**Kick-off memo: multi-rotor camera drone with a steadied DSLR mount**

Our buyer hires out film equipment by the day. Customers want aerial stills and video from a good SLR. The operators vary in skill and the craft will land hard. We plan 300 a year. It is an upper-middle product: cost matters, but a lost camera costs more.

**Camera**
- Full-frame body, 152 x 114 x 75 mm, with a 17-40 mm zoom 80 mm across and 104 mm long; payload 1.5 kg. It has the standard 1/4-20 tripod thread (ISO 1222).
- The picture stays level while the craft leans 20° to either side. The lens points anywhere from 15° up to straight down. Corrections reach 100°/s and hold within 1°.
- No landing gear in the forward view at any zoom setting.

**Flight**
- Take-off mass under 5 kg, the limit of the simple permit.
- 0.13 h (nearly 8 minutes) of hover per charge, on 14.8 V lithium packs that suit the firm's chargers.
- Usable in gusts of 10 m/s, in dry weather, 0 to 35 °C.
- One dead motor must not mean a dropped camera.
- The pilot must see at a distance which way it faces.

**Ground**
- With propellers off, the craft travels in one piece in the firm's cases: 850 x 850 x 370 mm inside.
- It survives landing at twice its weight on only two points of the gear.
- The camera must not touch the ground in any landing, planned or not.
- Propellers, landing gear and motors can be replaced on location within 20 minutes, with hand tools.

Processes and suppliers are open.

# The design

**Weight against minutes in the air**

The permit allows 5 kg and the camera takes 1.5 kg of it, so everything else must stay under 3.5 kg. My first budget is 4.2 kg at take-off. Adding up the pieces gives nearer 4.6 kg, so I size with that.

The dead-motor demand rules out four rotors, because three cannot balance the craft. Eight at my 350 mm spacing would measure about 890 mm across even when turned to fit the case. Six fit: the motors stand at 350 mm radius and the arms end at 372 mm, so the frame is 744 mm long. Fixed arms will do, and I save the play of folding joints.

The propellers are about 305 mm across, one on each motor. At 4.6 kg each rotor lifts 45 / 6 = 7.5 N. Ideal hover power is then about 295 W, and at 50% overall efficiency 590 W, or 40 A. Four fifths of a 6.6 Ah pack lasts 5.28 / 40 = 0.13 h. A 10 Ah pack would add 0.35 kg and leave almost nothing below 5 kg, so I stay with 6.6 Ah for now.

I estimate 14 N a rotor at 20 A, about 1.9 times the weight in all. If one motor dies, its opposite must throttle back too. The remaining four give 56 N against 45 N.

**Hard landings**

The landing, not the lift, sizes the arms. Twice 5 kg on two feet is 49 N a foot. The feet stand at 254 mm radius and the outer hub bolt at 48 mm, so the moment there is 49 x 206 = 10.1 N m. A 10 x 10 x 1 mm tube with its 3.2 mm bolt holes has a section modulus of 72 mm³, which gives 140 MPa. 6063-T6 yields at about 170 MPa. An 8 mm tube would see 260 MPa and bend. A gust of 17 N at the motor makes only about 70 MPa.

Two glass-epoxy plates clamp the arm roots, and two rings of the same sheet tie the arms together further out. The sheet insulates, so a chafed lead cannot short on it.

There are five legs, one under every arm but the front one, so no leg stands in the lens's view. The front pair of feet still lies 127 mm ahead of the centre. Each leg is a flat lattice splayed about 30°. Two clamps hold it to the arm, with slotted screws and locknuts. Head and nut seat on brass sleeves, and a squeezed rubber pad sets the grip, so an eager hirer cannot crush the plastic.

Height is the hard choice. With the camera level, the tripod screw clears the ground by 15.5 mm. With the lens about 67° down, its rim would reach 46 mm below the soles. Legs long enough for that make the craft 378 mm high, too tall for the 370 mm case. I keep it at 332 mm, and the flight controller levels the camera before every landing, also on a lost link or a low battery.

**Steadying the camera**

The craft turns itself to pan, so the mount needs only roll and tilt. I considered a roll axis through the camera's centre of mass, which needs little torque. It also needs a bearing arm behind the camera, over the screen. I put the axis above the camera instead, 91 mm over the tilt axis, and pay in torque. Held 25° off plumb, 1.65 kg of camera and cradle plus the yoke need about 0.7 N m. A standard-size servo gives 1 N m steadily, and its horn and link multiply that by at least 1.7.

Tilt runs close to the camera's centre of mass. Ten millimetres of imbalance is 0.16 N m, against 2.8 N m before losses from the same servo through 21 and 59 teeth. A strong gust can pitch the craft 8°, so tilt runs from 23° up to 98° down. These 121° take 340° at the pinion, so this must be a full-turn servo; 20 and 60 teeth would ask for 363°, more than a turn. In the last 3° up and 8° down the camera stays over 10 mm from the yoke and the roll servo. At full roll and 98° down, though, a tray bar passes the battery's balance lead with only about 2 mm to spare, and may brush it; the lead hangs free and needs a tie that holds it clear, to be tested. The camera screw slides in a slot for balancing.

The yoke is two 3 mm aluminium plates 30 mm apart, joined by posts and bearing blocks. Two further posts meet the hanger at 26.5° and stop the roll before the yoke can reach the battery.

Rubber mounts could carry the gimbal alone. I hang battery cage and gimbal on them together: the extra 0.7 kg lowers the frequency of the suspension. Four slack ties catch the cage if a rubber tears.

**Making 300 a year**

Plates and most gimbal pieces are routed or milled from sheet and bar, with no tools to pay off. Legs (1,500 a year), clamp halves and propellers are injection moulded in glass-filled nylon, with draft. The dome is vacuum formed from ABS. Motor bases and bells are turned, around bought stators, magnets and 4 x 9 x 4 mm bearings. The motor shaft slides through its bearings by hand, so no fitting force crosses the balls. An E-clip, which slides out through the motor's foot, holds it. Servos, battery, regulator, receiver and connectors are bought.

**Wires, build and repair**

Three phase wires run inside each arm to a controller under the dome. The battery leads are 8.4 mm², clamped under the hub so that a pull does not reach the solder. Six motors at 20 A could draw 120 A. The plug carries 90 A steadily and 120 A in bursts, so full throttle has to stay brief, and even then the motors must be held under 115 A. After a burst the flight controller caps the motors at 80 A in all, as servos, lights and electronics can draw another 4 A and current sensing is not exact. That still feeds four motors fully if one dies. There is no fuse in that line, since it would stop all six motors in the air. The plug is also the only main switch. The motors therefore stay locked until the pilot arms them by radio. The servo leads hang with slack at the roll axis.

Motors go on the arms first, then arms into the hub, boards, cage, gimbal, legs, battery and camera, with dome and propellers last. A leg comes off with four screws, a propeller with one nut.

**Against the brief**

- **Payload, thread:** met by design; roll takes 0.7 of 1.7 N m, and the screw stands 4.5 mm proud. The camera can move back only 3.5 mm from its balance point, so a heavier lens may not balance. At that end its back edge passes the yoke with only about 0.2 mm to spare, which tolerances and vibration can use up: the slot must end sooner, or the yoke be cut back there.
- **Mass:** about 4.6 kg as modelled. The sliding feet, the motor plugs and any larger pack must fit into the last 0.4 kg; to be weighed with them.
- **Hover time:** 0.13 h by estimate on one 14.8 V pack, with no slack at 4.6 kg; to be tested. At 5 kg, with feet and motor plugs, it would draw 45 A and last 0.12 h, so the pack must grow to about 7.3 Ah. The buyer has to confirm that the chargers take its XT90 and XH plugs.
- **Camera travel:** met by design; 25° each way in roll, 23° up and 98° down in tilt. With only 20° up and 90° down, and the craft pitched 8° by a strong gust, the lens would fall 3° short upward or 8° short of straight down.
- **Speed:** to be tested; tilt needs 281°/s at the servo.
- **Holding within 1°:** gear teeth and link eyes each allow about 0.3°, before the servos' own play; to be tested.
- **View:** met for the landing gear: with the camera level at 17 mm, the picture's corners lie 52° off the lens's axis, the front legs at least 58° even from its mount. At 17 mm and level, the front propeller enters the top of the picture; about 10° down clears it in hover.
- **Gusts:** with 0.1 m² of drag area, 10 m/s pushes with 6 N and needs a lean of 8°; to be tested.
- **Dead motor:** the lift is there by estimate, control is to be tested.
- **Heading:** one red arm among black ones, with lights under the front and two rear side arms; distance to be tested. The lights are alike and evenly spaced, so the front one needs a colour of its own.
- **Heat:** the dome has no vents and the hub is open below; to be tested at 35 °C. At 0 °C the pack gives less charge; how warm it must be kept has to be worked out.
- **Case:** met, 744 x 649 x 332 mm.
- **Hard landing:** arms met by calculation, at 140 of 170 MPa; legs, clamps and cage mounts are still to be calculated, and the whole craft is to be drop tested. A harder landing bends an arm.
- **Camera off the ground in any landing:** missed. Beyond about 14° down, the lens touches first; beyond about 13° of roll, a corner of the tray does. A dead servo defeats the levelling. For flight the feet must slide straight down by 46 mm plus a margin, and back up for the case. The margin, the guides and the locks have to be worked out; their weight calls for a slightly larger pack.
- **Repair:** legs and propellers should take minutes, to be timed. Motors are missed: a bell comes off by its clip, but a burnt winding or a bent arm needs soldering. Each motor needs a keyed plug in its phase wires. A plug that carries 20 A, a place for it at the arm's tip clear of the motor's screws, and the wires' way to it have to be worked out.
- **Cost:** not costed; pieces, tools and assembly must be priced before release.

The model that follows has neither the sliding feet nor the motor plugs yet, and I won't release it without them.

design.py (build123d, millimetres) builds the pieces and their assembly, and ends with product, the parts list, where each made piece names the folder of its shop programs. Its other words: bodies: what moves as one, the first standing still; joins: how the copies of a body hold; joints: a tree, each at 0 in the pose drawn; stops: copies that meet at the end of a range; loops: pins that close a linkage; couples: gears, screws, belts and cables; cables: drawn only; order: each copy with the way it comes from, and how far; show: about six seconds of the product at work; slack: loose by nature, but captive; in_place: wound, tied or threaded where it sits; yearly: how many are made in a year; spec: the ratings, loads, sizes and flows of such a product; aside: pushed off its place meanwhile; drives: what moves each axis; tools: tool points with their payload; balances: it walks, flies, swims or balances. Part 1 of 3:

FILE: design.py
import math

from build123d import *

# Airframe sizes count from the hub's axis and the middle of the arms; the red arm points to -y.

UP = (Align.CENTER, Align.CENTER, Align.MIN)
DOWN = (Align.CENTER, Align.CENTER, Align.MAX)
M3, M3_CLEAR, M3_CORE, M2_CLEAR = 3, 3.2, 2.5, 2.2
TAP_DEPTH, CORE_DEPTH = 7, 8  # blind M3 holes
LEAD_IN, BOND, PRESS, CLAMP_GAP = 0.3, 0.02, 0.01, 0.1  # chamfer; play a side in pilots and bonded seats; grip on a bearing; a shaft's end stays short of its stack
TILT = 37  # lens below the horizon

# Arms
ARM, ARM_WALL, ARM_START, ARM_END, ARM_CORNER = 10, 1, 27, 372, 0.5
ARM_TOP = ARM / 2
ARM_ANGLES = [-90 - 60 * n for n in range(6)]  # rotors 1 to 6
BAY_ANGLES = [a + 30 for a in ARM_ANGLES]
MOTOR_RADIUS = 350
MOTOR_HOLES = (25, 19)  # standard M3 pattern of 35 mm outrunners
DRIVER_HOLE = 6.2
WIRE_SLOT, ROOT_SLOT, TIP_SLOT = (14, 6), 62, 323
GROMMET_WALL, GROMMET_LIP, PHASE_WIRE = 0.4, 0.6, 1.7  # 0.75 mm2 thin-wall wire
LIT_ARMS = (0, 2, 4)
STRIP, STRIP_START, LEDS, LED = (116, 8, 1), 196, 7, (5, 5, 1.6)
SHRINK_START, SHRINK_END, SHRINK_WALL = 188, 308, 0.3

# Hub
PLATE = 2
PLATE_TOP = ARM_TOP + PLATE
CENTRE_RADIUS, CENTRE_HOLE, LOBE, LEAD_NOTCH = 54, 34, 13, (33.5, 16.5)
RING_INSIDE, RING_OUTSIDE, RING_BOLTS, RING_BOLT_SPAN = 73, 88.5, 81, 15.2
RING_SPACER = ARM - 0.05  # the rings grip the arms before they seat on the spacers
BLOCK_ANGLES, BLOCK_WIDTH, BLOCK_INSIDE, BLOCK_FACE, BLOCK_NOSE = BAY_ANGLES[1::2], 22, 76, 89.5, 8
DOME_RADIUS, DOME_WALL, DOME_RIM, DOME_SHOULDER, DOME_TOP, DOME_DRAFT = 91, 1, -4, 15, 82, 3
CROWN, CROWN_CORNER, CROWN_BLEND, SHOULDER_BLEND = 44, 10, 7, 5
DOME_WAIST, WAIST_CORNER = 105, 35  # half way up, hollow between the four ridges
NOTCH, NOTCH_AT, DOME_SCREW_HEIGHT, DOME_HOLE = 14, 94, 0.5, 3.5

# Motor: heights count from the top of the arm
CAN, BASE_HEIGHT, BASE_CHAMFER, TUBE, TUBE_TOP, TUBE_BORE = 35, 7, 2, 12, 28, 7.8
SHAFT, MOTOR_BEARING, LOWER_BEARING = 4, (4, 9, 4), 3  # 684 bearing
STATOR, STATOR_FOOT, STATOR_LENGTH, SLOTS, COIL_END, STATOR_SEAT = 28, 11, 14, 12, 2.5, 13.5
VENT, VENT_RADIUS, LEAD_ANGLE = 6, 12, 135
CLIP_ROOM, CLIP_SLOT, CLIP_ANGLE = (11, 3.2), 8, LEAD_ANGLE - 90  # the E-clip slides in and out sideways through the foot
RING_FOOT, RING_TOP, RING_BORE = 8, 28, 32.6
POLES, MAGNET, MAGNET_FOOT, MAGNET_SLOT = 14, (1.8, 5.5, 15), 10.5, 5.6
MAGNET_TOP = MAGNET_FOOT + MAGNET[2]
BELL_SKIRT, BELL_BORE, BELL_CEILING, BELL_EDGE, BELL_TOP, BELL_FLAT = 23.5, 29.6, 29.5, 30, 34, 24
BOSS, BOSS_TOP, GRUB, GRUB_HEIGHT, FLAT_DEPTH, FLAT_WIDTH = 10, 39, (2.5, 3), 36.3, 0.5, 3
BELL_SEAT = SHAFT + 0.015  # p6 in the bell's reamed bore
JOURNAL = SHAFT - 0.01  # upper limit of f6: slides through both 684 bearings, so that no fitting force crosses their balls
SPOKES, WINDOW, WINDOW_RADIUS, WINDOW_ARC = 3, 3.5, 12.5, 70
COLLAR, SHAFT_FOOT, CLIP_GROOVE, CLIP, CLIP_PLAY = 5.5, 0.5, 3.2, 0.6, 0.05  # DIN 6799 3.2
SHIM = (COLLAR, 0.5, SHAFT + 0.05)  # takes the lift from the clip to the inner ring alone
CLIP_TOP = LOWER_BEARING - SHIM[1]
ADAPTER, ADAPTER_TOP, ADAPTER_SEAT, ADAPTER_SCREWS, M2_COUNTERBORE = 20, 43, 40.5, 7.2, 4.1
PROP_SEAT, SEAT_TOP, RECESS_TOP, STUD, STUD_TOP, STUD_CHAMFER = 6, 50, BOSS_TOP + 0.5, 5, 68, 0.8
HUB, HUB_HEIGHT, CONE, CONE_TOP, CONE_HEIGHT, CONE_RIM, CONE_BORE = 14, 9, 17, 9, 4, 1.5, 5.2
PROP_TOP = ADAPTER_TOP + HUB_HEIGHT
# 12 x 4.5 inch blade: radius, chord, angle, thickness
BLADE = [(4, 9, 14, 4.2), (14, 12, 24, 3.9), (28, 18, 26, 3.4), (48, 24, 19, 3), (72, 28, 14, 2.6),
         (100, 25, 10, 2.2), (125, 19, 8, 1.8), (142, 13, 7, 1.4), (152, 6, 7, 1.1)]
BLADE_CAMBER = 0.07  # rise of the section's middle line, as a share of its chord
BLADE_EDGE, PROP_ANGLES = 0.7, (50, 110, 20, 75, 160, 130)
DRAFT = 0.6

# Legs: radius and height
LEG, LEG_ARMS, CLAMPS = 8, range(1, 6), (102, 145)
HEAD, HEAD_FOOT, HEAD_NOTCH = (94, 153), -11.5, 1
ANKLE, CHORD, RUNG = -236, 3.6, 2.6
OUTER_CHORD, INNER_CHORD = (134, 251.5), (111, 249.5)  # at the head and at the ankle
RUNGS = [(-34, -33), (-48, -63), (-76, -77), (-92, -103), (-117, -118), (-135, -140), (-158, -159), (-178, -182)]  # outer and inner end
LATTICE_FOOT, WINDOW_CORNER, HEAD_BLEND = -198, 0.7, 2.5
FOOT, FOOT_WALL, FOOT_RADIUS, FOOT_HEIGHT = (23, 12), 2.4, 254, -241.5
SOLE = (11, 7, 2)  # rubber keeps the legs from skating apart
CLAMP_LENGTH, CLAMP_SPAN, CAP_WIDTH, SADDLE_WIDTH = 27, 17, 10, 11
CAP_FOOT, CAP_TOP, SADDLE_FOOT, SADDLE_TOP, MOULD_PLAY = 1, 11, -15, 0, 0.25
SHUT_OFF = 3  # lean of the cap's channel, along whose edge the mould's halves shut
CLAMP_SCREW, HEAD_POCKET, NUT_POCKET = 25, (5.8, 2.5), 3.5  # flat seats for ISO 1207 M3 heads and ISO 10511 M3 nuts
# Head and nut seat on a metal sleeve, so the plastic carries only the squeezed pad's 220 N, whatever the torque
CLAMP_SLEEVE, SLEEVE_HOLE, CLAMP_PAD, PAD_SQUEEZE = 4, 4.2, (9, 9, 2), 0.4
HEAD_SEAT, NUT_SEAT, CAP_ROOF = CAP_TOP - HEAD_POCKET[1], SADDLE_FOOT + NUT_POCKET, ARM_TOP + CLAMP_PAD[2] - PAD_SQUEEZE

# Electronics under the dome
BOARD, BOARD_SPACER = 1.6, 10
POWER_INSIDE, POWER_OUTSIDE, BUS_FINGER, SUPPLY_FINGER = 30, 44, 4, 6
POWER_MOUNT, DAMPER_NOTCH, DAMPER_BOSS = (34, -10), 9, 19
CONTROLLER, CONTROLLER_HOLE, BAY_PLAY = (43, 21), (-6, -6.5), 0.25
CONTROLLER_RADIUS = POWER_OUTSIDE + BAY_PLAY + CONTROLLER[1] / 2
POWER_LEVEL = PLATE_TOP + BOARD_SPACER
PHASE_PADS = [(x, 8) for x in (1, 8, 15)]
SUPPLY_PADS, BUS_PADS, SUPPLY_SPAN, LINK_SPAN = [(19.5, -4.5), (19.5, -8)], [(-19.5, -1.5), (-19.5, 1.5)], 5, 4
POWER_HOLE, WIRE_HOLE, LEAD_HOLE, BRIDGE_WIRE, BRIDGE_RISE, BRIDGE_BEND, BRIDGE_TAIL = 1.7, 1, 0.6, 0.8, 1.6, 1.2, 1
SUPPLY_WIRE, SUPPLY_RISE, SUPPLY_BEND, SUPPLY_SKEW = 1.5, 3, 2.25, 30  # askew, so that no pad narrows a finger's root
RING_BRIDGE_START, RING_BRIDGE_SPAN, RING_BRIDGE_PITCH = 45.6, 5.5, 4
BATTERY_BAY, BATTERY_TAB, BATTERY_PADS, BATTERY_HOLE = 3, (20.5, -13), [(28, 4), (28, -4)], 4.4
SOCKET_BAY, SOCKET_AT, BUZZER_PADS = 4, (35.2, 1), [(35.2, 10), (35.2, 7.5)]
REGULATOR_BAY, REGULATOR_PADS, REGULATOR_HOLE = 5, [(35.2, 11.2), (35.2, 14.2)], 1.3
LIGHT_PADS = [(42.6, -17), (42.6, -20)]  # beyond the neck that a screw leaves in the ring's copper
CAPACITOR, CAPACITOR_PADS, CAPACITOR_BEND, CAPACITOR_LIFT, CAPACITOR_LEAD = (10, 16), [(-1, -3.75), (-1, -8.75)], 2.5, 1.2, 0.8
CAPACITOR_BED = (10, 6.6, 1)  # epoxy under the can: length, width, and its start from the can's sealed end
CAN_START, CAN_MIDDLE = CAPACITOR_PADS[0][0] + CAPACITOR_BEND, (sum(y for _, y in CAPACITOR_PADS) / 2, BOARD + CAPACITOR_LIFT + CAPACITOR[0] / 2)
STACK, STACK_HOLES, STANDOFF, STUD_LENGTH = 53, 45, 15, 6
STACK_TURN, BOARD_DAMPER, DAMPER_SOCKET, NUT = -45, (8, 13), 4, 2.4  # one corner of the stack points forward, as the dome's crown does
STACK_LEVELS = [PLATE_TOP + NUT + BOARD_DAMPER[1] + n * (STANDOFF + BOARD) for n in range(3)]
ROOT_BOLTS = (STACK_HOLES / math.sqrt(2), 48)  # the inner bolts of the front and rear arms also carry the stack
RIBBON_HEADER, SERVO_HEADERS, EDGE_SOCKETS, SERVO_INLET, PATCH_FEED = 17.5, (4, -8), 21, (17, 13.9), (0, 2.5)
# Connectors: length, width and height of the socket, then of its plug
RIBBON_CONNECTOR, SERVO_CONNECTOR, FIVE_POLE_CONNECTOR = ((9, 20.3, 9), (12, 17.2, 6)), ((8, 10, 4.6), (14, 8, 2.6)), ((5.5, 8, 3.5), (6, 6.6, 2.2))
TWO_POLE_CONNECTOR, TWO_POLE_PITCH = ((11, 8, 8), (12, 6.6, 5)), 3.96  # JST VH
RECEIVER_CONNECTOR, RECEIVER_MOUTH, RECEIVER_PITCH = ((7.6, 7.9, 4.8), (8.4, 5.8, 3.2)), 6.25, 2  # JST PH, so that the 5 V receiver fits none of the 7.4 V servo headers
SOCKET_WALL, RIBBON_MOUTH, SERVO_MOUTH, FIVE_POLE_MOUTH, TWO_POLE_MOUTH = 1.2, 12, 7, 4.5, 13  # a mouth's distance from its pins
PATCH, RECEIVER, RECEIVER_AT, BUZZER, BUZZER_AT = (25, 4), (30, 18, 7), 49, (12, 9), (12, -21)
REGULATOR, REGULATOR_AT = (28, 18, 8), 48

# Battery cage
CAGE, CAGE_EDGE, CAGE_MIDDLE = (122, 108), 5, 24
DAMPER, POST, FLOOR_PLATE, COUNTERSINK = (10, 10), (5, 30), 3, 6.72  # ISO 10642 M3
DAMPER_STUD, POST_FLATS = 8, 5.5
CAGE_TOP = -PLATE_TOP - DAMPER[1]
CAGE_FLOOR = CAGE_TOP - PLATE - POST[1]
CAGE_FOOT = CAGE_FLOOR - FLOOR_PLATE
STRUT, SPINE, WAIST, ROOF_RIM = 9, 10, 15, 6.5
BATTERY, BATTERY_CORNER, STOP_AT, STOP_SLEEVE = (132, 90, 25), 4, 40, 9  # two posts in rubber sleeves stop the pack's far end
PAD, PAD_AT, PAD_RAMP = (50, 8, 3), 39, 15  # rubber rails along the floor's diagonals
BATTERY_FOOT = CAGE_FLOOR + PAD[2]
STRAP, STRAP_AT, END_STRAP_HEIGHT = (12, 0.8), 38, -30.5
MAIN_LEAD, LEAD_BEND, LEAD_HEIGHT, LEAD_EXITS = 6.3, 21, -40.5, (34, 23)  # 8 AWG silicone wire, 8.4 mm2; where main and balance leads leave the pack
LEAD_CLAMP, LEAD_CLAMP_AT, LEAD_CLAMP_SPAN, LEAD_SQUEEZE = (10, 35, 5.5), 43, 25, 0.6  # two halves under the lower centre plate grip both supply leads
LEAD_LEVEL, BUTTON_POCKET = -PLATE_TOP - LEAD_CLAMP[2], (6.2, 1.7)  # ISO 7380 M3, flush over the battery
TIE, SERVO_TIE = (2.5, 0.8), (44, 3.6)  # band; place and room for the lead
TETHER_RADIUS, TETHER_ANGLE, TETHER_SLACK = 72, 47.5, 2  # slack ties catch the cage if a damper tears
PLUG, PLUG_AT, PLUG_TURN, PLUG_SLOPE, PLUG_ROLL, PLUG_PITCH = (18, 21, 10), (104, 40, -68), 15, 48, 0, 11  # XT90
BALANCE_PLUG, BALANCE_AT = (8, 15, 4), (122, 29, -96)  # JST XH, five poles

# Gimbal: the yoke's sizes count from the roll axis, the cradle's from the tilt axis
CARBON = 3
ROLL_HEIGHT, TILT_DROP = -88, 91
YOKE_HALF, YOKE_BAND, YOKE_CORNER, YOKE_FOOT = 112, 16, 45, -115
YOKE_GAP = POST[1] / 2
YOKE_FACE, YOKE_INSIDE, YOKE_MIDDLE = YOKE_GAP + CARBON, YOKE_HALF - YOKE_BAND, YOKE_HALF - YOKE_BAND / 2
YOKE_POSTS = [(55, 0), (-93, -11)]
ROLL_RANGE, ROLL_STOP, STOP_HEIGHT = 25, 26.5, 11  # two more posts meet the hanger's flanks before the yoke reaches the battery
LOBE_FOOT, LOBE_END = -22, (-27, -14)
GIMBAL_BEARING, BEARING_FLANGE, SHOULDER = (6, 13, 5), (15, 1.1), 8  # F686ZZ flanged bearing
HANGER_TOP, HANGER, HANGER_BOSS, HANGER_SCREWS = CAGE_FOOT - ROLL_HEIGHT, (22, 20), 9, (14, 12)
HANGER_WINDOW, NOSE = (10, 15), 10
BEARING_FLOAT = 0.2  # the front bearing seats on its flange; the rear one is pressed only as far as the spacer
HANGER_FACE = (HANGER[1] + BEARING_FLOAT) / 2
ROLL_SHAFT, SLEEVE, SLEEVE_BORE = 2 * YOKE_GAP - CLAMP_GAP, YOKE_GAP - HANGER_FACE - BEARING_FLANGE[1], 6.1
BEARING_SPACER = 2 * (YOKE_GAP - SLEEVE - GIMBAL_BEARING[2])
FIXED_PIN, HORN_LENGTH, HORN_ANGLE = (0, 27), 14, 113
SERVO, SERVO_AXIS, SERVO_TOP, SERVO_FLANGE, SERVO_HOLES = (40, 20, 37), 10, 8, (54, 2.5), (48, 10)  # standard-size servo
SERVO_BOSS, SERVO_EYE, SPLINE_TOP, SPLINE_GRIP = (12, 2), 4.2, 14, 3.7
SPLINE, SPLINE_ROOT, SPLINE_TEETH, SPLINE_BORE = 5.9, 5.3, 25, 5.4  # 25-tooth servo spline
SPLINE_RELIEF = (7, 1)  # a groove at the socket's floor, where the broach runs out and its chips break off
ROLL_SERVO, ROLL_SERVO_FACE = (-46, -7.5), YOKE_FACE + SERVO_FLANGE[1]
HORN, HORN_HUB, HORN_TIP = 6, 11, 7
HORN_PIN = (ROLL_SERVO[0] + HORN_LENGTH * math.cos(math.radians(HORN_ANGLE)), ROLL_SERVO[1] + HORN_LENGTH * math.sin(math.radians(HORN_ANGLE)))
LINK_LENGTH, LINK_WIDTH = math.dist(HORN_PIN, FIXED_PIN), 8
HORN_FACE = ROLL_SERVO_FACE + SPLINE_TOP - SPLINE_GRIP + HORN
BUSH, BUSH_FLANGE, BUSH_LENGTH, LINK_BORE = 4.45, (7, 0.5), 3.9, 4.5
BEARING_BLOCK, BLOCK_SCREWS, TONGUE = 26, 18, (41, 1.8)
MODULE, PINION_TEETH, WHEEL_TEETH, BACKLASH = 0.8, 21, 59, 0.06  # keeps the whole tilt within one turn of the servo
GEAR_CENTRES = MODULE * (PINION_TEETH + WHEEL_TEETH) / 2
PINION, WHEEL, WHEEL_WEB, WHEEL_RECESS, WHEEL_WINDOWS = 6, 5, 3, 40, (6, 15)
SERVO_BAR, SERVO_SEAT, BAR_TAP, BAR_CORE = (8, 7), 106, 5.8, 6.6
CHEEK_INSIDE, CHEEK_BOSS = 81.5, 14
CHEEK_OUTSIDE = CHEEK_INSIDE + CARBON
STUB_FLANGE, STUB_SCREWS, STUB_PILOT = (24, 5.5), 8, 2.5
STUB_NECK = YOKE_INSIDE - BEARING_FLANGE[1] - CHEEK_OUTSIDE
STUB_END = STUB_NECK + GIMBAL_BEARING[2]
TRAY_TOP, TRAY_FRONT, TRAY_BACK, TRAY_BAR, MAT = -49, 8, 50, 8, 1
TRAY_MIDDLE, TRAY_DEPTH = (TRAY_FRONT + TRAY_BACK) / 2, TRAY_BACK - TRAY_FRONT
TRAY_SCREWS, CHEEK_SCREWS, TRAY_WINDOWS = 33, 20, [(-45, 50), (52, 34)]
TRIPOD, TRIPOD_NECK, TRIPOD_LENGTH, TRIPOD_AT = 6.35, (4.5, 4.5), 8.5, (10, 30)  # 1/4-20 UNC, 4.5 proud as in ISO 1222; here the camera balances within 1 mm
TRIPOD_SLOT, KEYHOLE = (17, 33.5, 4.8), 6.6  # front end (the keyhole), rear end (the hot shoe still clears the yoke) and width
CAMERA_BASE, CAMERA_SOCKET, LENS_AXIS, LENS_MOUNT = -52, (10, 22), (10, -10), -12  # from the middle of the camera with its lens
LENS_RIM, BAYONET = (39, 104), [(0, -5), (27, -5), (27, -3), (25, -3), (25, 0)]
# Sections of the camera's grip and prism: height, width, front, back
GRIP = [(-50, 30, -17, 25), (-32, 33, -21, 25), (-14, 33, -21, 25), (4, 32, -20, 25), (19, 33, -24, 25), (29, 28, -19, 25), (36, 18, -3, 24)]
PRISM = [(-50, 58, -3, 36), (-33, 72, -6, 37), (-15, 78, -7, 38), (3, 77, -7, 39), (20, 71, -8, 41), (34, 61, -13, 42), (45, 51, -13, 43), (53, 39, -4, 43), (57, 27, 9, 42)]


# ---------------------------------------------------------------- places used by several pieces

def polar(radius, angle):
    return radius * math.cos(math.radians(angle)), radius * math.sin(math.radians(angle))


def grid(x, y):
    return [(i * x / 2, j * y / 2) for i in (-1, 1) for j in (-1, 1)]


def flat(place):
    return place.position.X, place.position.Y


def controller_place(n):
    """Odd and even controllers lie end for end in their bays."""
    return Rot(0, 0, BAY_ANGLES[n]) * Pos(CONTROLLER_RADIUS, 0) * Rot(0, 0, -90 if n % 2 else 90)


def finger_pad(n, pad):
    """The hole in the power board's finger that faces a controller's pad."""
    return flat(controller_place(n) * Pos(*pad) * Pos(*(polar(SUPPLY_SPAN, SUPPLY_SKEW) if pad in SUPPLY_PADS else (-LINK_SPAN, 0))))


def in_bay(n, point):
    return flat(Rot(0, 0, BAY_ANGLES[n]) * Pos(*point))


def bolt_pairs(angles):
    return [flat(Rot(0, 0, a) * Pos(RING_BOLTS, s * RING_BOLT_SPAN / 2)) for a in angles for s in (-1, 1)]


SPACER_HOLES = [flat(controller_place(n) * Pos(*CONTROLLER_HOLE)) for n in range(6)]
POWER_HOLES = [in_bay(n, POWER_MOUNT) for n in range(0, 6, 2)]
ROOT_HOLES = [polar(r, a) for a in ARM_ANGLES for r in ROOT_BOLTS]
RING_HOLES = bolt_pairs(ARM_ANGLES + BLOCK_ANGLES)
RING_BRIDGES = [Rot(0, 0, a) * Pos(RING_BRIDGE_START, s * RING_BRIDGE_PITCH / 2) for a in ARM_ANGLES[::2] for s in (-1, 1)]
LEAD_CLAMP_HOLES = [(LEAD_CLAMP_AT, s * LEAD_CLAMP_SPAN / 2) for s in (-1, 1)]
STACK_CORNERS = grid(STACK_HOLES, STACK_HOLES)
INLET_PINS = [(SERVO_INLET[0], SERVO_INLET[1] + s * TWO_POLE_PITCH / 2) for s in (-1, 1)]
SIDE_FEET, ARM_FEET = [polar(ROOT_BOLTS[0], a) for a in (0, 180)], [polar(ROOT_BOLTS[0], a) for a in ARM_ANGLES[::3]]
CAGE_CORNERS, CAGE_MIDDLES = grid(*CAGE), grid(CAGE_MIDDLE, CAGE[1])
CENTRE_PLATE_HOLES = ROOT_HOLES + SPACER_HOLES + POWER_HOLES + SIDE_FEET + LEAD_CLAMP_HOLES
HUB_RING_HOLES = bolt_pairs(ARM_ANGLES + BAY_ANGLES) + CAGE_CORNERS  # three bays have spare holes
BATTERY_STOPS = [(-(BATTERY[0] + STOP_SLEEVE) / 2, s * STOP_AT) for s in (-1, 1)]
DIAGONALS = [math.degrees(math.atan2(y, x)) for x, y in CAGE_CORNERS]
TETHER_ANGLES = [side + s * TETHER_ANGLE for side in (0, 180) for s in (-1, 1)]
FLANK = math.degrees(math.atan2(HANGER[0] / 2 - HANGER_BOSS, FIXED_PIN[1]))
STOP_POSTS = [flat(Rot(0, 0, -s * ROLL_STOP) * Pos(s * HANGER_BOSS, 0) * Rot(0, 0, -s * FLANK) * Pos(s * POST[0] / 2, STOP_HEIGHT)) for s in (-1, 1)]
SERVO_CENTRE = SERVO_AXIS - SERVO[0] / 2
SERVO_SCREWS = [(SERVO_CENTRE + x, y) for x, y in grid(*SERVO_HOLES)]
PINION_HEIGHT = GEAR_CENTRES - TILT_DROP
BAR_AT = [(SERVO_SEAT - SERVO_BAR[0] / 2, PINION_HEIGHT - SERVO_CENTRE + s * SERVO_HOLES[0] / 2) for s in (-1, 1)]
BLOCK_HOLES = [(x, z - TILT_DROP) for x, z in grid(2 * YOKE_MIDDLE, BLOCK_SCREWS)]
YOKE_HOLES = [(0, 0), *YOKE_POSTS, *STOP_POSTS, *BAR_AT, *BLOCK_HOLES]
ROLL_SERVO_HOLES = [(ROLL_SERVO[0] + x, ROLL_SERVO[1] + y) for x, y in SERVO_SCREWS]
CHEEK_HOLES = [(TRAY_MIDDLE + s * CHEEK_SCREWS / 2, TRAY_TOP + TRAY_BAR / 2) for s in (-1, 1)]
STUB_HOLES = [polar(STUB_SCREWS, 90 + 60 * k) for k in range(6)]
TRAY_HOLES = [(x, y + TRAY_MIDDLE) for x, y in grid(2 * CHEEK_OUTSIDE + TRAY_BAR, TRAY_SCREWS)]
ADAPTER_HOLES = [polar(ADAPTER_SCREWS, 60 + 120 * k) for k in range(3)]
BASE_HOLES = [(s * MOTOR_HOLES[0] / 2, 0) for s in (-1, 1)] + [(0, s * MOTOR_HOLES[1] / 2) for s in (-1, 1)]


# ---------------------------------------------------------------- sketches and features that recur

def turned(*outline):
    """Revolves an outline of (radius, height) about z, into the part being built."""
    with BuildSketch(Plane.XZ, mode=Mode.PRIVATE) as section:
        Polygon(*outline, align=None)
    revolve(section.sketch, Axis.Z)


def through(points, diameter):
    with Locations(*points):
        Hole(diameter / 2)


def tapped(*planes, depth=TAP_DEPTH, core=CORE_DEPTH):
    """Blind M3 holes that go in against each plane's normal."""
    with Locations(*planes):
        Cylinder(M3 / 2, depth, align=DOWN, mode=Mode.SUBTRACT)
        Cylinder(M3_CORE / 2, core, align=DOWN, mode=Mode.SUBTRACT)


def sharp(outline):
    """The vertices at which a sketch's edges meet at an angle."""
    headings = lambda v: [edge % end for edge in outline.edges() for end in (0, 1) if (edge @ end - Vector(v)).length < 1e-3]
    return [v for v in outline.vertices() if Vector.cross(*headings(v)).length > 0.01]


def gear_outline(teeth):
    """Involute spur teeth, 20 degrees, the first one on +x."""
    pitch = MODULE * teeth / 2
    base, tip, root = pitch * math.cos(math.radians(20)), pitch + MODULE, pitch - 1.25 * MODULE
    involute = lambda r: math.degrees(math.tan(a := math.acos(min(base / r, 1))) - a)
    half = lambda r: 90 / teeth - math.degrees(BACKLASH / 2 / pitch) + involute(pitch) - involute(r)
    start = max(base, root)
    with BuildSketch(mode=Mode.PRIVATE) as outline:
        with BuildLine():
            for k in range(teeth):
                at, step = 360 * k / teeth, 360 / teeth
                for side in (-1, 1):
                    Spline(*[polar(r, at + side * half(r)) for r in (start, (start + pitch) / 2, pitch, tip)])
                    if root < base:
                        Line(polar(root, at + side * half(base)), polar(base, at + side * half(base)))
                ThreePointArc(polar(tip, at - half(tip)), polar(tip, at), polar(tip, at + half(tip)))
                ThreePointArc(polar(root, at + half(start)), polar(root, at + step / 2), polar(root, at + step - half(start)))
        make_face()
    return outline.sketch


# ---------------------------------------------------------------- airframe

def make_arm():
    with BuildPart() as arm:
        with BuildSketch(Plane.YZ.offset(ARM_START)):
            RectangleRounded(ARM, ARM, ARM_CORNER)
            Rectangle(ARM - 2 * ARM_WALL, ARM - 2 * ARM_WALL, mode=Mode.SUBTRACT)
        extrude(amount=ARM_END - ARM_START)
        motor_holes = [(MOTOR_RADIUS + x, y) for x, y in BASE_HOLES[:2]]
        through([(r, 0) for r in ROOT_BOLTS] + motor_holes, M3_CLEAR)
        with BuildSketch():
            with Locations(*motor_holes):
                Circle(DRIVER_HOLE / 2)
            with Locations((TIP_SLOT, 0)):
                SlotOverall(*WIRE_SLOT)
        extrude(amount=-ARM, mode=Mode.SUBTRACT)
        with BuildSketch(Plane.XZ), Locations((ROOT_SLOT, 0)):
            SlotOverall(*WIRE_SLOT)
        extrude(amount=-ARM, mode=Mode.SUBTRACT)
    return arm.part


def make_centre_plate():
    with BuildPart() as plate:
        with BuildSketch() as outline:
            Circle(CENTRE_RADIUS)
            for x, y in SPACER_HOLES[::2]:
                with Locations((x / 2, y / 2)):
                    SlotCenterToCenter(math.hypot(x, y), LOBE, rotation=math.degrees(math.atan2(y, x)))
            fillet([v for v in outline.vertices() if abs(math.hypot(v.X, v.Y) - CENTRE_RADIUS) < 0.01 and abs(v.Y) > 0.01], 5)
            Circle(CENTRE_HOLE / 2, mode=Mode.SUBTRACT)
            with Locations(Rot(0, 0, BAY_ANGLES[BATTERY_BAY])):
                RectangleRounded(*LEAD_NOTCH, 3, align=(Align.MIN, Align.CENTER), mode=Mode.SUBTRACT)
        extrude(amount=PLATE)
        through(CENTRE_PLATE_HOLES, M3_CLEAR)
    return plate.part


def make_hub_ring():
    with BuildPart() as ring:
        with BuildSketch():
            Circle(RING_OUTSIDE)
            Circle(RING_INSIDE, mode=Mode.SUBTRACT)
        extrude(amount=PLATE)
        through(HUB_RING_HOLES, M3_CLEAR)
    return ring.part


def make_ring_spacer():
    """A pair of these beside each arm locates it, and takes the pull of the ring's bolts."""
    with BuildPart() as sleeve:
        Cylinder(POST[0] / 2, RING_SPACER, align=UP)
        chamfer(sleeve.edges().filter_by(GeomType.CIRCLE), LEAD_IN)
        Hole(M3_CLEAR / 2)
    return sleeve.part


def make_lead_clamp():
    """One of two like halves, which meet at z = 0; the leads run along x."""
    width, length, height = LEAD_CLAMP
    with BuildPart() as half:
        with BuildSketch(Plane.YZ):
            Rectangle(length, height, align=(Align.CENTER, Align.MIN))
            SlotOverall(2 * MAIN_LEAD, MAIN_LEAD - LEAD_SQUEEZE, mode=Mode.SUBTRACT)
        extrude(amount=width / 2, both=True)
        with Locations((0, 0, height)), GridLocations(0, LEAD_CLAMP_SPAN, 1, 2):
            CounterBoreHole(M3_CLEAR / 2, BUTTON_POCKET[0] / 2, BUTTON_POCKET[1])
    return half.part


def make_dome_block():
    with BuildPart() as block:
        with BuildSketch() as outline:
            half, shoulder = BLOCK_WIDTH / 2, RING_BOLTS + 4
            Polygon((BLOCK_INSIDE, -half), (shoulder, -half), (BLOCK_FACE, -BLOCK_NOSE / 2), (BLOCK_FACE, BLOCK_NOSE / 2),
                    (shoulder, half), (BLOCK_INSIDE, half), align=None)
            fillet(outline.vertices(), 2)
        extrude(amount=ARM_TOP, both=True)
        through(bolt_pairs([0]), M3_CLEAR)
        with Locations(Plane.YZ.offset(BLOCK_FACE) * Pos(0, DOME_SCREW_HEIGHT)):
            Hole(M3 / 2)
    return block.part


def dome_body(inset, rim=DOME_RIM):
    """A round skirt that runs into a square crown, one corner forward; inset 0 is the outside."""
    skirt = lambda z: DOME_RADIUS - inset - (z - DOME_RIM) * math.tan(math.radians(DOME_DRAFT))
    shoulder, top = DOME_SHOULDER - 0.4 * inset, DOME_TOP - inset
    rows = [(rim, 2 * skirt(rim), skirt(rim) - 0.2), (shoulder, 2 * skirt(shoulder), skirt(shoulder) - 0.2),
            ((shoulder + top) / 2, DOME_WAIST - 1.4 * inset, WAIST_CORNER - 0.7 * inset), (top, CROWN - 0.8 * inset, CROWN_CORNER - 0.4 * inset)]
    with BuildPart(mode=Mode.PRIVATE) as body:
        for sections in (rows[:2], rows[1:]):
            for z, width, corner in sections:
                with BuildSketch(Plane.XY.offset(z)):
                    RectangleRounded(width, width, corner, rotation=45)
            loft()
        for z, radius in ((top, CROWN_BLEND), (shoulder, SHOULDER_BLEND)):
            fillet([e for e in body.edges() if all(abs(v.Z - z) < 0.01 for v in e.vertices())], radius - inset)
    return body.part


def make_dome():
    with BuildPart() as dome:
        add(dome_body(0))
        add(dome_body(DOME_WALL, DOME_RIM - 1), mode=Mode.SUBTRACT)
        with Locations((0, 0, ARM_TOP)), PolarLocations(NOTCH_AT, 6, ARM_ANGLES[0]):
            Cylinder(NOTCH / 2, 2 * ARM, align=DOWN, mode=Mode.SUBTRACT)
        with Locations((0, 0, DOME_SCREW_HEIGHT)), PolarLocations(DOME_RADIUS, 3, BLOCK_ANGLES[0]):
            Cylinder(DOME_HOLE / 2, 8, rotation=(0, 90, 0), mode=Mode.SUBTRACT)
    return dome.part


def on_chord(chord, z, side=0):
    """A point of a leg's chord at height z: on its middle line, or on its outer (1) or inner (-1) edge."""
    return chord[0] + (chord[1] - chord[0]) * (z - HEAD_FOOT) / (ANKLE - HEAD_FOOT) + side * CHORD / 2, z


def make_leg():
    """Lies flat: x is the radius, y the height, and the mould parts at z = 0."""
    with BuildSketch() as side:
        Polygon((HEAD[0], -ARM_TOP), (HEAD[0], HEAD_FOOT), on_chord(INNER_CHORD, HEAD_FOOT, -1), on_chord(INNER_CHORD, ANKLE - 2, -1),
                on_chord(OUTER_CHORD, ANKLE - 2, 1), on_chord(OUTER_CHORD, HEAD_FOOT, 1), (HEAD[1], HEAD_FOOT), (HEAD[1], -ARM_TOP), align=None)
        with Locations((FOOT_RADIUS, FOOT_HEIGHT)):
            SlotOverall(*FOOT)
        with Locations(*[(r, HEAD_FOOT) for r in CLAMPS]):
            Rectangle(SADDLE_WIDTH + MOULD_PLAY, 2 * HEAD_NOTCH, mode=Mode.SUBTRACT)
    with BuildSketch() as windows:
        Polygon(on_chord(INNER_CHORD, HEAD_FOOT, 1), on_chord(INNER_CHORD, LATTICE_FOOT, 1),
                on_chord(OUTER_CHORD, LATTICE_FOOT, -1), on_chord(OUTER_CHORD, HEAD_FOOT, -1), align=None)
        for outer, inner in RUNGS:
            a, b = Vector(on_chord(OUTER_CHORD, outer)), Vector(on_chord(INNER_CHORD, inner))
            SlotCenterPoint((a + b) / 2, a, RUNG, mode=Mode.SUBTRACT)
        fillet(windows.vertices().group_by(Axis.Y)[-1], HEAD_BLEND)
        fillet(sharp(windows), WINDOW_CORNER)
        with Locations((FOOT_RADIUS, FOOT_HEIGHT)):
            SlotOverall(FOOT[0] - 2 * FOOT_WALL, FOOT[1] - 2 * FOOT_WALL)
    with BuildPart() as leg:
        extrude(side.sketch, LEG / 2, dir=(0, 0, 1), taper=DRAFT)
        for window in windows.faces():
            extrude(window, LEG / 2, dir=(0, 0, 1), taper=-DRAFT, mode=Mode.SUBTRACT)
        with BuildSketch(Plane.XY.offset(LEG / 2)):  # coring in head and shin
            with Locations((sum(HEAD) / 2, (HEAD_FOOT + HEAD_NOTCH - ARM_TOP) / 2)):
                SlotOverall(HEAD[1] - HEAD[0] - 4, 2.2)
            knee, ankle = [(Vector(on_chord(OUTER_CHORD, z)) + Vector(on_chord(INNER_CHORD, z))) / 2 for z in (LATTICE_FOOT - 3, ANKLE + 1)]
            SlotCenterPoint((knee + ankle) / 2, knee, 1.8)
        extrude(amount=-2.6, taper=2, mode=Mode.SUBTRACT)
        mirror(about=Plane.XY)
    return leg.part


def cap_channel():
    """The room for arm and pad; its flanks clear the arm's top edges and open toward the feet."""
    flank = lambda z: (ARM + MOULD_PLAY) / 2 + (ARM_TOP - z) * math.tan(math.radians(SHUT_OFF))
    with BuildPart(mode=Mode.PRIVATE) as channel:
        with BuildSketch(Plane.YZ) as section:
            Polygon((-flank(0), 0), (flank(0), 0), (flank(CAP_ROOF), CAP_ROOF), (-flank(CAP_ROOF), CAP_ROOF), align=None)
            fillet(section.vertices().group_by(Axis.Y)[-1], flank(CAP_ROOF) - CLAMP_PAD[1] / 2)
        extrude(amount=CAP_WIDTH, both=True)
    return channel.part


def make_clamp_cap():
    with BuildPart() as cap:
        with BuildSketch(Plane.XY.offset(CAP_FOOT)):
            SlotOverall(CLAMP_LENGTH, CAP_WIDTH, rotation=90)
        extrude(amount=CAP_TOP - CAP_FOOT, taper=DRAFT)
        add(cap_channel(), mode=Mode.SUBTRACT)
        for diameter, depth in ((HEAD_POCKET[0], ARM), (SLEEVE_HOLE, -ARM)):
            with BuildSketch(Plane.XY.offset(HEAD_SEAT)), GridLocations(0, CLAMP_SPAN, 1, 2):
                Circle(diameter / 2)
            extrude(amount=depth, taper=-DRAFT, mode=Mode.SUBTRACT)
    return cap.part


def make_clamp_saddle():
    with BuildPart() as saddle:
        with BuildSketch(Plane.XY.offset(SADDLE_FOOT)):
            SlotOverall(CLAMP_LENGTH, SADDLE_WIDTH, rotation=90)
        extrude(amount=SADDLE_TOP - SADDLE_FOOT, taper=DRAFT)
        for floor, width in ((HEAD_FOOT + HEAD_NOTCH, LEG + MOULD_PLAY), (-ARM_TOP - 0.5, ARM + MOULD_PLAY)):
            with BuildSketch(Plane.XY.offset(floor)):
                Rectangle(2 * SADDLE_WIDTH, width)
            extrude(amount=2 * ARM, taper=-DRAFT, mode=Mode.SUBTRACT)
        with BuildSketch(Plane.XY.offset(SADDLE_FOOT)), GridLocations(0, CLAMP_SPAN, 1, 2):
            RegularPolygon(5.7 / 2, 6, major_radius=False)  # M3 nut
        extrude(amount=NUT_POCKET, taper=DRAFT, mode=Mode.SUBTRACT)
        with BuildSketch(Plane.XY.offset(NUT_SEAT)), GridLocations(0, CLAMP_SPAN, 1, 2):
            Circle(SLEEVE_HOLE / 2)
        extrude(amount=2 * ARM, taper=-DRAFT, mode=Mode.SUBTRACT)
    return saddle.part


def make_clamp_sleeve():
    return make_disc(CLAMP_SLEEVE, HEAD_SEAT - NUT_SEAT, M3_CLEAR)


# ---------------------------------------------------------------- motor and propeller

def make_motor_base():
    seat, upper = (MOTOR_BEARING[1] - PRESS) / 2, TUBE_TOP - MOTOR_BEARING[2]
    lower, room, roof = LOWER_BEARING + MOTOR_BEARING[2], CLIP_ROOM[0] / 2, CLIP_ROOM[1]
    with BuildPart() as base:
        turned((room, 0), (CAN / 2 - BASE_CHAMFER, 0), (CAN / 2, BASE_CHAMFER), (CAN / 2, BASE_HEIGHT),
               (STATOR_SEAT / 2, BASE_HEIGHT), (STATOR_SEAT / 2, STATOR_FOOT), (TUBE / 2, STATOR_FOOT), (TUBE / 2, TUBE_TOP - LEAD_IN),
               (TUBE / 2 - LEAD_IN, TUBE_TOP), (seat + LEAD_IN, TUBE_TOP), (seat, TUBE_TOP - LEAD_IN), (seat, upper),
               (TUBE_BORE / 2, upper), (TUBE_BORE / 2, lower), (seat, lower), (seat, roof + LEAD_IN), (seat + LEAD_IN, roof), (room, roof))
        Box(2 * CAN, CLIP_SLOT, roof, rotation=(0, 0, CLIP_ANGLE), align=UP, mode=Mode.SUBTRACT)
        through(BASE_HOLES, M3)
        through([polar(VENT_RADIUS, LEAD_ANGLE + 90 * k) for k in range(4)], VENT)
        with Locations(Rot(0, 0, LEAD_ANGLE) * Pos(VENT_RADIUS + CAN / 4, 0)):
            Box(CAN / 2, VENT, 2 * BASE_HEIGHT, mode=Mode.SUBTRACT)  # way out for the leads
    return base.part


def make_stator():
    """Twelve laminated teeth on a ring."""
    with BuildPart() as stator:
        with BuildSketch(Plane.XY.offset(STATOR_FOOT)):
            Circle(STATOR / 2)
            Circle(STATOR / 2 - 1, mode=Mode.SUBTRACT)
            with PolarLocations(STATOR / 2, SLOTS, 180 / SLOTS):
                Rectangle(4, 1.5, mode=Mode.SUBTRACT)
            with PolarLocations(10, SLOTS):
                Rectangle(7, 2)
            Circle(7.8)
            Circle(TUBE / 2 + BOND, mode=Mode.SUBTRACT)
        extrude(amount=STATOR_LENGTH)
    return stator.part


def make_winding():
    """A coil on each tooth, joined by the crossovers under the stator."""
    with BuildPart() as winding:
        with Locations((0, 0, STATOR_FOOT + STATOR_LENGTH / 2)), PolarLocations(10.3, SLOTS):
            Cylinder(2, 4.6, rotation=(0, 90, 0))
        with BuildSketch(Plane.YZ.offset(8)), Locations((0, STATOR_FOOT + STATOR_LENGTH / 2)):
            RectangleRounded(4, STATOR_LENGTH + 2 * COIL_END, 1.9)
        coil = extrude(amount=4.6, mode=Mode.PRIVATE)
        with PolarLocations(0, SLOTS):
            add(coil)
        turned((7, STATOR_FOOT - 2), (9, STATOR_FOOT - 2), (9, STATOR_FOOT - 0.5), (7, STATOR_FOOT - 0.5))
        add(make_stator(), mode=Mode.SUBTRACT)
    return winding.part


def make_motor_shaft():
    """Pressed into the bell up to its collar; the grub screw stands in a closed flat. Collar and clip keep it in its bearings."""
    r, seat, groove = JOURNAL / 2, BELL_SEAT / 2, CLIP_TOP - CLIP - CLIP_PLAY
    with BuildPart() as shaft:
        turned((0, SHAFT_FOOT), (r - LEAD_IN, SHAFT_FOOT), (r, SHAFT_FOOT + LEAD_IN), (r, groove), (CLIP_GROOVE / 2, groove),
               (CLIP_GROOVE / 2, CLIP_TOP), (r, CLIP_TOP), (r, TUBE_TOP), (COLLAR / 2, TUBE_TOP), (COLLAR / 2, BELL_CEILING),
               (seat, BELL_CEILING), (seat, BOSS_TOP - LEAD_IN), (seat - LEAD_IN, BOSS_TOP), (0, BOSS_TOP))
        with Locations((SHAFT / 2, 0, GRUB_HEIGHT)):
            Box(2 * FLAT_DEPTH, SHAFT, FLAT_WIDTH, mode=Mode.SUBTRACT)
    return shaft.part


def make_bell():
    spigot = RING_BORE / 2 - BOND
    with BuildPart() as bell:
        turned((SHAFT / 2, BELL_CEILING), (BELL_BORE / 2, BELL_CEILING), (BELL_BORE / 2, BELL_SKIRT), (spigot - LEAD_IN, BELL_SKIRT),
               (spigot, BELL_SKIRT + LEAD_IN), (spigot, RING_TOP), (CAN / 2, RING_TOP), (CAN / 2, BELL_EDGE), (BELL_FLAT / 2, BELL_TOP),
               (BOSS / 2, BELL_TOP), (BOSS / 2, BOSS_TOP - LEAD_IN), (BOSS / 2 - LEAD_IN, BOSS_TOP), (SHAFT / 2, BOSS_TOP))
        with BuildSketch(Plane.XY.offset(BELL_CEILING)):
            for k in range(SPOKES):
                with BuildLine(mode=Mode.PRIVATE) as middle:
                    CenterArc((0, 0), WINDOW_RADIUS, 360 * k / SPOKES - WINDOW_ARC / 2, WINDOW_ARC)
                SlotArc(middle.edge(), WINDOW)
        extrude(amount=BELL_TOP - BELL_CEILING, mode=Mode.SUBTRACT)
        with Locations((0, 0, MAGNET_TOP)), PolarLocations(RING_BORE / 2, POLES):
            Box(RING_BORE / 4, MAGNET_SLOT, MAGNET[2], align=DOWN, mode=Mode.SUBTRACT)  # sets each magnet's pitch and height
        through(ADAPTER_HOLES, 2)
        with Locations(Plane.YZ * Pos(0, GRUB_HEIGHT)):
            Cylinder(GRUB[0] / 2, BOSS, align=UP, mode=Mode.SUBTRACT)
    return bell.part


def make_flux_ring():
    with BuildPart() as ring:
        turned((RING_BORE / 2, RING_FOOT), (CAN / 2 - LEAD_IN, RING_FOOT), (CAN / 2, RING_FOOT + LEAD_IN), (CAN / 2, RING_TOP), (RING_BORE / 2, RING_TOP))
    return ring.part


def make_magnet():
    with BuildPart() as magnet:
        with BuildSketch(Plane.XY.offset(MAGNET_FOOT)):
            Circle(RING_BORE / 2 - BOND)
            Circle(RING_BORE / 2 - MAGNET[0], mode=Mode.SUBTRACT)
            with Locations((RING_BORE / 2, 0)):
                Rectangle(RING_BORE / 2, MAGNET[1], mode=Mode.INTERSECT)
        extrude(amount=MAGNET[2])
    return magnet.part


def make_adapter():
    recess = BOSS / 2 + BOND
    with BuildPart() as adapter:
        turned((0, RECESS_TOP), (recess, RECESS_TOP), (recess, BELL_TOP + LEAD_IN), (recess + LEAD_IN, BELL_TOP), (ADAPTER / 2, BELL_TOP),
               (ADAPTER / 2, ADAPTER_TOP - 1), (ADAPTER / 2 - 1, ADAPTER_TOP), (PROP_SEAT / 2, ADAPTER_TOP), (PROP_SEAT / 2, SEAT_TOP - LEAD_IN),
               (PROP_SEAT / 2 - LEAD_IN, SEAT_TOP), (STUD / 2, SEAT_TOP), (STUD / 2, STUD_TOP - STUD_CHAMFER), (STUD / 2 - STUD_CHAMFER, STUD_TOP), (0, STUD_TOP))
        with Locations(*[(x, y, ADAPTER_TOP) for x, y in ADAPTER_HOLES]):
            CounterBoreHole(M2_CLEAR / 2, M2_COUNTERBORE / 2, ADAPTER_TOP - ADAPTER_SEAT)
    return adapter.part


def make_cone_washer():
    with BuildPart() as washer:
        turned((CONE_BORE / 2, 0), (CONE / 2, 0), (CONE / 2, CONE_RIM), (CONE_TOP / 2, CONE_HEIGHT), (CONE_BORE / 2, CONE_HEIGHT))
    return washer.part


def propeller(hand):
    """Two blades with a hollow face and an arched back; hand 1 turns anticlockwise from above."""
    with BuildPart(mode=Mode.PRIVATE) as blade:
        for radius, chord, angle, thickness in BLADE:
            y, z = polar(chord / 2, angle)
            along = lambda share, rise: (hand * share * y, share * z + rise)
            edge, arch = BLADE_EDGE / 2, BLADE_CAMBER * chord
            with BuildSketch(Plane.YZ.offset(radius)):
                with BuildLine():
                    Spline(along(1, edge), along(0.25, arch + thickness / 2), along(-1, edge))
                    Line(along(-1, edge), along(-1, -edge))
                    Spline(along(-1, -edge), along(0.25, arch - thickness / 2), along(1, -edge))
                    Line(along(1, -edge), along(1, edge))
                make_face()
        loft()
    with BuildPart() as prop:
        with BuildSketch():
            Circle(HUB / 2)
        extrude(amount=HUB_HEIGHT / 2, both=True, taper=DRAFT)
        with PolarLocations(0, 2):
            add(blade.part)
        Hole(PROP_SEAT / 2 + 0.05)
    return prop.part


def make_clockwise_propeller():
    return propeller(-1)


def make_anticlockwise_propeller():
    return propeller(1)

# ---------------------------------------------------------------- boards

def make_power_board():
    with BuildPart() as board:
        with BuildSketch() as outline:
            RegularPolygon(POWER_OUTSIDE, 6, major_radius=False, rotation=30)
            for n in range(6):
                for side, width in ((1, SUPPLY_FINGER), (-1, BUS_FINGER)):
                    across = (-side if n % 2 else side) * (CONTROLLER[0] / 2 + BAY_PLAY + width / 2)
                    with Locations(Rot(0, 0, BAY_ANGLES[n]) * Pos(POWER_OUTSIDE - 2, across)):
                        Rectangle(CONTROLLER[1] + 2, width, align=(Align.MIN, Align.CENTER))
            RegularPolygon(POWER_INSIDE, 6, major_radius=False, rotation=30, mode=Mode.SUBTRACT)
            half_bay = CONTROLLER[0] / 2 + BAY_PLAY
            for reach, radius in ((POWER_INSIDE / math.cos(math.pi / 6), 3), (math.hypot(POWER_OUTSIDE, half_bay), 1),
                                  (2 * (half_bay + BUS_FINGER), 2), (2 * (half_bay + SUPPLY_FINGER), 2)):
                fillet([v for v in outline.vertices() if abs(math.hypot(v.X, v.Y) - reach) < 0.01], radius)
            with Locations(Rot(0, 0, BAY_ANGLES[BATTERY_BAY]) * Pos(*BATTERY_TAB)):  # copper all round the battery's pads
                RectangleRounded(POWER_INSIDE / 2, POWER_INSIDE + 8, 2, align=(Align.MIN, Align.MIN))
            with Locations(*SIDE_FEET):
                Circle(DAMPER_BOSS / 2)
            with Locations(*SIDE_FEET, *ARM_FEET):
                Circle(DAMPER_NOTCH / 2, mode=Mode.SUBTRACT)
            fillet([v for v in sharp(outline) if math.hypot(v.X, v.Y) < POWER_OUTSIDE], 1)
        extrude(amount=BOARD)
        through(POWER_HOLES, M3_CLEAR)
        through([in_bay(REGULATOR_BAY, pad) for pad in REGULATOR_PADS], REGULATOR_HOLE)
        through([finger_pad(n, pad) for n in range(6) for pad in SUPPLY_PADS], POWER_HOLE)
        through([finger_pad(n, pad) for n in range(6) for pad in BUS_PADS], WIRE_HOLE)
        through([flat(place * Pos(x, 0)) for place in RING_BRIDGES for x in (0, RING_BRIDGE_SPAN)], WIRE_HOLE)
        through([in_bay(BATTERY_BAY, pad) for pad in BATTERY_PADS], BATTERY_HOLE)
        through([in_bay(n, pad) for n in LIT_ARMS for pad in LIGHT_PADS] + [in_bay(SOCKET_BAY, pad) for pad in BUZZER_PADS], LEAD_HOLE)
    return board.part


def make_motor_controller():
    with BuildPart() as board:
        with BuildSketch():
            RectangleRounded(*CONTROLLER, 1.2)
        extrude(amount=BOARD)
        through([CONTROLLER_HOLE], M3_CLEAR)
        through(SUPPLY_PADS + PHASE_PADS, POWER_HOLE)
        through(BUS_PADS + CAPACITOR_PADS, WIRE_HOLE)
    return board.part


def stack_board(*pin_holes, diameter=WIRE_HOLE):
    with BuildPart() as board:
        with BuildSketch():
            RectangleRounded(STACK, STACK, 4)
        extrude(amount=BOARD)
        through(STACK_CORNERS, M3_CLEAR)
        for hole in pin_holes:
            through([hole], diameter)
    return board.part


def make_flight_controller():
    return stack_board(*INLET_PINS, diameter=POWER_HOLE)


def make_navigation_board():
    return stack_board()


def make_satellite_board():
    return stack_board(PATCH_FEED)


def staple(span, wire=BRIDGE_WIRE, rise=BRIDGE_RISE, bend=BRIDGE_BEND):
    """A staple of tinned wire; the boards' top is at z = 0."""
    foot = -BOARD - BRIDGE_TAIL
    with BuildPart() as bridge:
        with BuildLine(Plane.XZ):
            FilletPolyline((0, foot), (0, rise), (span, rise), (span, foot), radius=bend)
        with BuildSketch(Plane.XY.offset(foot)):
            Circle(wire / 2)
        sweep()
    return bridge.part


def make_supply_bridge():
    return staple(SUPPLY_SPAN, SUPPLY_WIRE, SUPPLY_RISE, SUPPLY_BEND)


def make_bus_bridge():
    return staple(LINK_SPAN)


def make_ring_bridge():
    return staple(RING_BRIDGE_SPAN)


def spacer(length):
    with BuildPart() as post:
        Cylinder(POST[0] / 2, length, align=UP)
        chamfer(post.edges().filter_by(GeomType.CIRCLE), LEAD_IN)
        if length > 2 * CORE_DEPTH:
            tapped(Plane.XY.offset(length), -Plane.XY)
        else:
            Hole(M3 / 2)
    return post.part


def make_board_spacer():
    return spacer(BOARD_SPACER)


def make_post():
    return spacer(POST[1])


def make_corner_post():
    """Hexagon bar, so that a spanner takes the screw's torque and the damper doesn't."""
    with BuildPart() as post:
        with BuildSketch():
            RegularPolygon(POST_FLATS / 2, 6, major_radius=False)
        extrude(amount=POST[1])
        tapped(Plane.XY.offset(POST[1]), -Plane.XY)
    return post.part


# ---------------------------------------------------------------- battery cage

def stop_ears():
    """From the two corners at the pack's far end to its stop posts."""
    for stop, corner in zip(BATTERY_STOPS, CAGE_CORNERS):
        SlotCenterPoint((Vector(stop) + Vector(corner)) / 2, stop, 2 * CAGE_EDGE)


def make_cage_roof():
    with BuildPart() as plate:
        with BuildSketch() as outline:
            RectangleRounded(CAGE[0] + 2 * CAGE_EDGE, CAGE[1] + 2 * CAGE_EDGE, CAGE_EDGE)
            stop_ears()
            for x, y in BATTERY_STOPS:
                SlotCenterPoint(((x - CAGE[0] / 2) / 2, 0.8 * y), (x, y), 2 * CAGE_EDGE)
            fillet(sharp(outline), 3)
            with GridLocations(CAGE[0] / 2 - 2, 0, 2, 1):
                RectangleRounded(CAGE[0] / 2 - STRUT - 2, CAGE[1] - 2 * ROOF_RIM, 6, mode=Mode.SUBTRACT)  # the lead clamp hangs free in one window
        extrude(amount=PLATE)
        through(CAGE_CORNERS + CAGE_MIDDLES + BATTERY_STOPS + [polar(TETHER_RADIUS, a) for a in TETHER_ANGLES], M3_CLEAR)
        through([(0, s * r) for r in ROOT_BOLTS for s in (-1, 1)], M3_CLEAR)  # a key reaches the front and rear arms' bolts
    return plate.part


def make_cage_floor():
    """Two diagonals between a front and a rear strut; the sides stay open for the yoke."""
    with BuildPart() as plate:
        with BuildSketch() as outline:
            with GridLocations(0, CAGE[1], 1, 2):
                SlotCenterToCenter(CAGE[0], 2 * CAGE_EDGE)
            for x, y in CAGE_CORNERS[:2]:
                Rectangle(2 * math.hypot(x, y), STRUT, rotation=math.degrees(math.atan2(y, x)))
            Rectangle(SPINE, CAGE[1])
            Rectangle(2 * WAIST, 2 * WAIST)
            stop_ears()
            fillet(sharp(outline), 1.6)
        extrude(amount=FLOOR_PLATE)
        through(CAGE_CORNERS + CAGE_MIDDLES + BATTERY_STOPS, M3_CLEAR)
        with Locations((0, 0, FLOOR_PLATE)), Locations(*grid(*HANGER_SCREWS)):
            CounterSinkHole(M3_CLEAR / 2, COUNTERSINK / 2, counter_sink_angle=90)  # flush under the battery
    return plate.part


# ---------------------------------------------------------------- gimbal

def bearing_seat(*mouths):
    seat = (GIMBAL_BEARING[1] - PRESS) / 2
    Hole(seat)
    with Locations(*mouths):
        Cone(seat, seat + LEAD_IN, LEAD_IN, align=DOWN, mode=Mode.SUBTRACT)


def make_hanger():
    """The roll axis is z, forward; y is up."""
    with BuildPart() as hanger:
        with BuildSketch(Plane.XY.offset(HANGER_FACE)):
            Circle(HANGER_BOSS)
            Polygon((-HANGER_BOSS, 0), (HANGER_BOSS, 0), (HANGER[0] / 2, FIXED_PIN[1]), (HANGER[0] / 2, HANGER_TOP),
                    (-HANGER[0] / 2, HANGER_TOP), (-HANGER[0] / 2, FIXED_PIN[1]), align=None)
        extrude(amount=-HANGER[1])
        with BuildSketch(), Locations(FIXED_PIN):
            Circle(NOSE / 2)
            Rectangle(NOSE, HANGER_TOP - FIXED_PIN[1], align=(Align.CENTER, Align.MIN))
        extrude(amount=HORN_FACE)
        through([(0, HANGER_WINDOW[1])], HANGER_WINDOW[0])
        bearing_seat(Plane.XY.offset(HANGER_FACE), (-Plane.XY).offset(HANGER[1] - HANGER_FACE))
        tapped(Plane((*FIXED_PIN, HORN_FACE)))
        tapped(*[Plane((x, HANGER_TOP, z), z_dir=(0, 1, 0)) for x, z in grid(*HANGER_SCREWS)])
    return hanger.part


def make_roll_shaft():
    with BuildPart() as shaft:
        Cylinder(GIMBAL_BEARING[0] / 2, ROLL_SHAFT)
        chamfer(shaft.edges().filter_by(GeomType.CIRCLE), LEAD_IN)
        tapped(Plane.XY.offset(ROLL_SHAFT / 2), (-Plane.XY).offset(ROLL_SHAFT / 2))
    return shaft.part


def shaft_sleeve(length):
    with BuildPart() as sleeve:
        Cylinder(SHOULDER / 2, length, align=UP)
        Hole(SLEEVE_BORE / 2)
    return sleeve.part


def make_roll_sleeve():
    return shaft_sleeve(SLEEVE)


def make_bearing_spacer():
    return shaft_sleeve(BEARING_SPACER)


def yoke_outline(lobe):
    """An inverted U; the front plate has a lobe round the roll servo."""
    top, inner = YOKE_BAND / 2, YOKE_CORNER - YOKE_BAND
    with BuildSketch(mode=Mode.PRIVATE) as outline:
        with BuildLine():
            FilletPolyline((-YOKE_HALF, YOKE_FOOT), (-YOKE_HALF, top), (YOKE_HALF, top), (YOKE_HALF, YOKE_FOOT), radius=YOKE_CORNER)
            FilletPolyline((YOKE_INSIDE, YOKE_FOOT), (YOKE_INSIDE, -top), (0, -top), radius=inner)
            if lobe:
                FilletPolyline((0, -top), (LOBE_END[1], -top), (LOBE_END[0], LOBE_FOOT), (-YOKE_INSIDE, LOBE_FOOT), (-YOKE_INSIDE, YOKE_FOOT), radius=10)
            else:
                FilletPolyline((0, -top), (-YOKE_INSIDE, -top), (-YOKE_INSIDE, YOKE_FOOT), radius=inner)
            for side in (-1, 1):
                Line((side * YOKE_INSIDE, YOKE_FOOT), (side * YOKE_HALF, YOKE_FOOT))
        make_face()
        fillet(outline.vertices().group_by(Axis.Y)[0], 2)
    return outline.sketch


def make_front_yoke():
    with BuildPart() as plate:
        extrude(yoke_outline(True), CARBON, dir=(0, 0, 1))
        with BuildSketch(), Locations((ROLL_SERVO[0] + SERVO_CENTRE, ROLL_SERVO[1])):
            RectangleRounded(SERVO[0] + 0.6, SERVO[1] + 0.6, 1.6)
        extrude(amount=CARBON, mode=Mode.SUBTRACT)
        through(YOKE_HOLES + ROLL_SERVO_HOLES, M3_CLEAR)
    return plate.part


def make_rear_yoke():
    with BuildPart() as plate:
        extrude(yoke_outline(False), CARBON, dir=(0, 0, 1))
        through(YOKE_HOLES, M3_CLEAR)
    return plate.part


def make_bearing_block():
    """The tilt axis is z, with the bearing's mouth on top; x runs from plate to plate."""
    with BuildPart() as block:
        Box(2 * YOKE_GAP, BEARING_BLOCK, YOKE_BAND, align=DOWN)
        bearing_seat(Plane.XY)
        tapped(*[Plane((x, y, -YOKE_BAND / 2), z_dir=(x, 0, 0)) for x, y in grid(2 * YOKE_GAP, BLOCK_SCREWS)])
    return block.part


def make_gear_block():
    """A bearing block with a tongue whose bore takes the tilt servo's boss, and so sets the gears' centres."""
    pilot, (length, thickness) = SERVO_BOSS[0] / 2 + BOND, TONGUE
    with BuildPart() as block:
        add(make_bearing_block())
        with Locations((0, BEARING_BLOCK / 2)):
            Box(2 * YOKE_GAP, length - BEARING_BLOCK / 2, thickness, align=(Align.CENTER, Align.MIN, Align.MAX))
        with Locations((0, GEAR_CENTRES, -thickness)):
            Hole(pilot)
            Cone(pilot + LEAD_IN, pilot, LEAD_IN, align=UP, mode=Mode.SUBTRACT)
    return block.part


def make_servo_bar():
    with BuildPart() as bar:
        Box(2 * YOKE_GAP, SERVO_BAR[1], SERVO_BAR[0])
        through([(s * SERVO_HOLES[1] / 2, 0) for s in (-1, 1)], M3)
        tapped(*[Plane((s * YOKE_GAP, 0, 0), z_dir=(s, 0, 0)) for s in (-1, 1)], depth=BAR_TAP, core=BAR_CORE)
    return bar.part


def spline_outline(play=0):
    return [polar((SPLINE_ROOT if k % 2 else SPLINE) / 2 + play, 180 * k / SPLINE_TEETH) for k in range(2 * SPLINE_TEETH)]
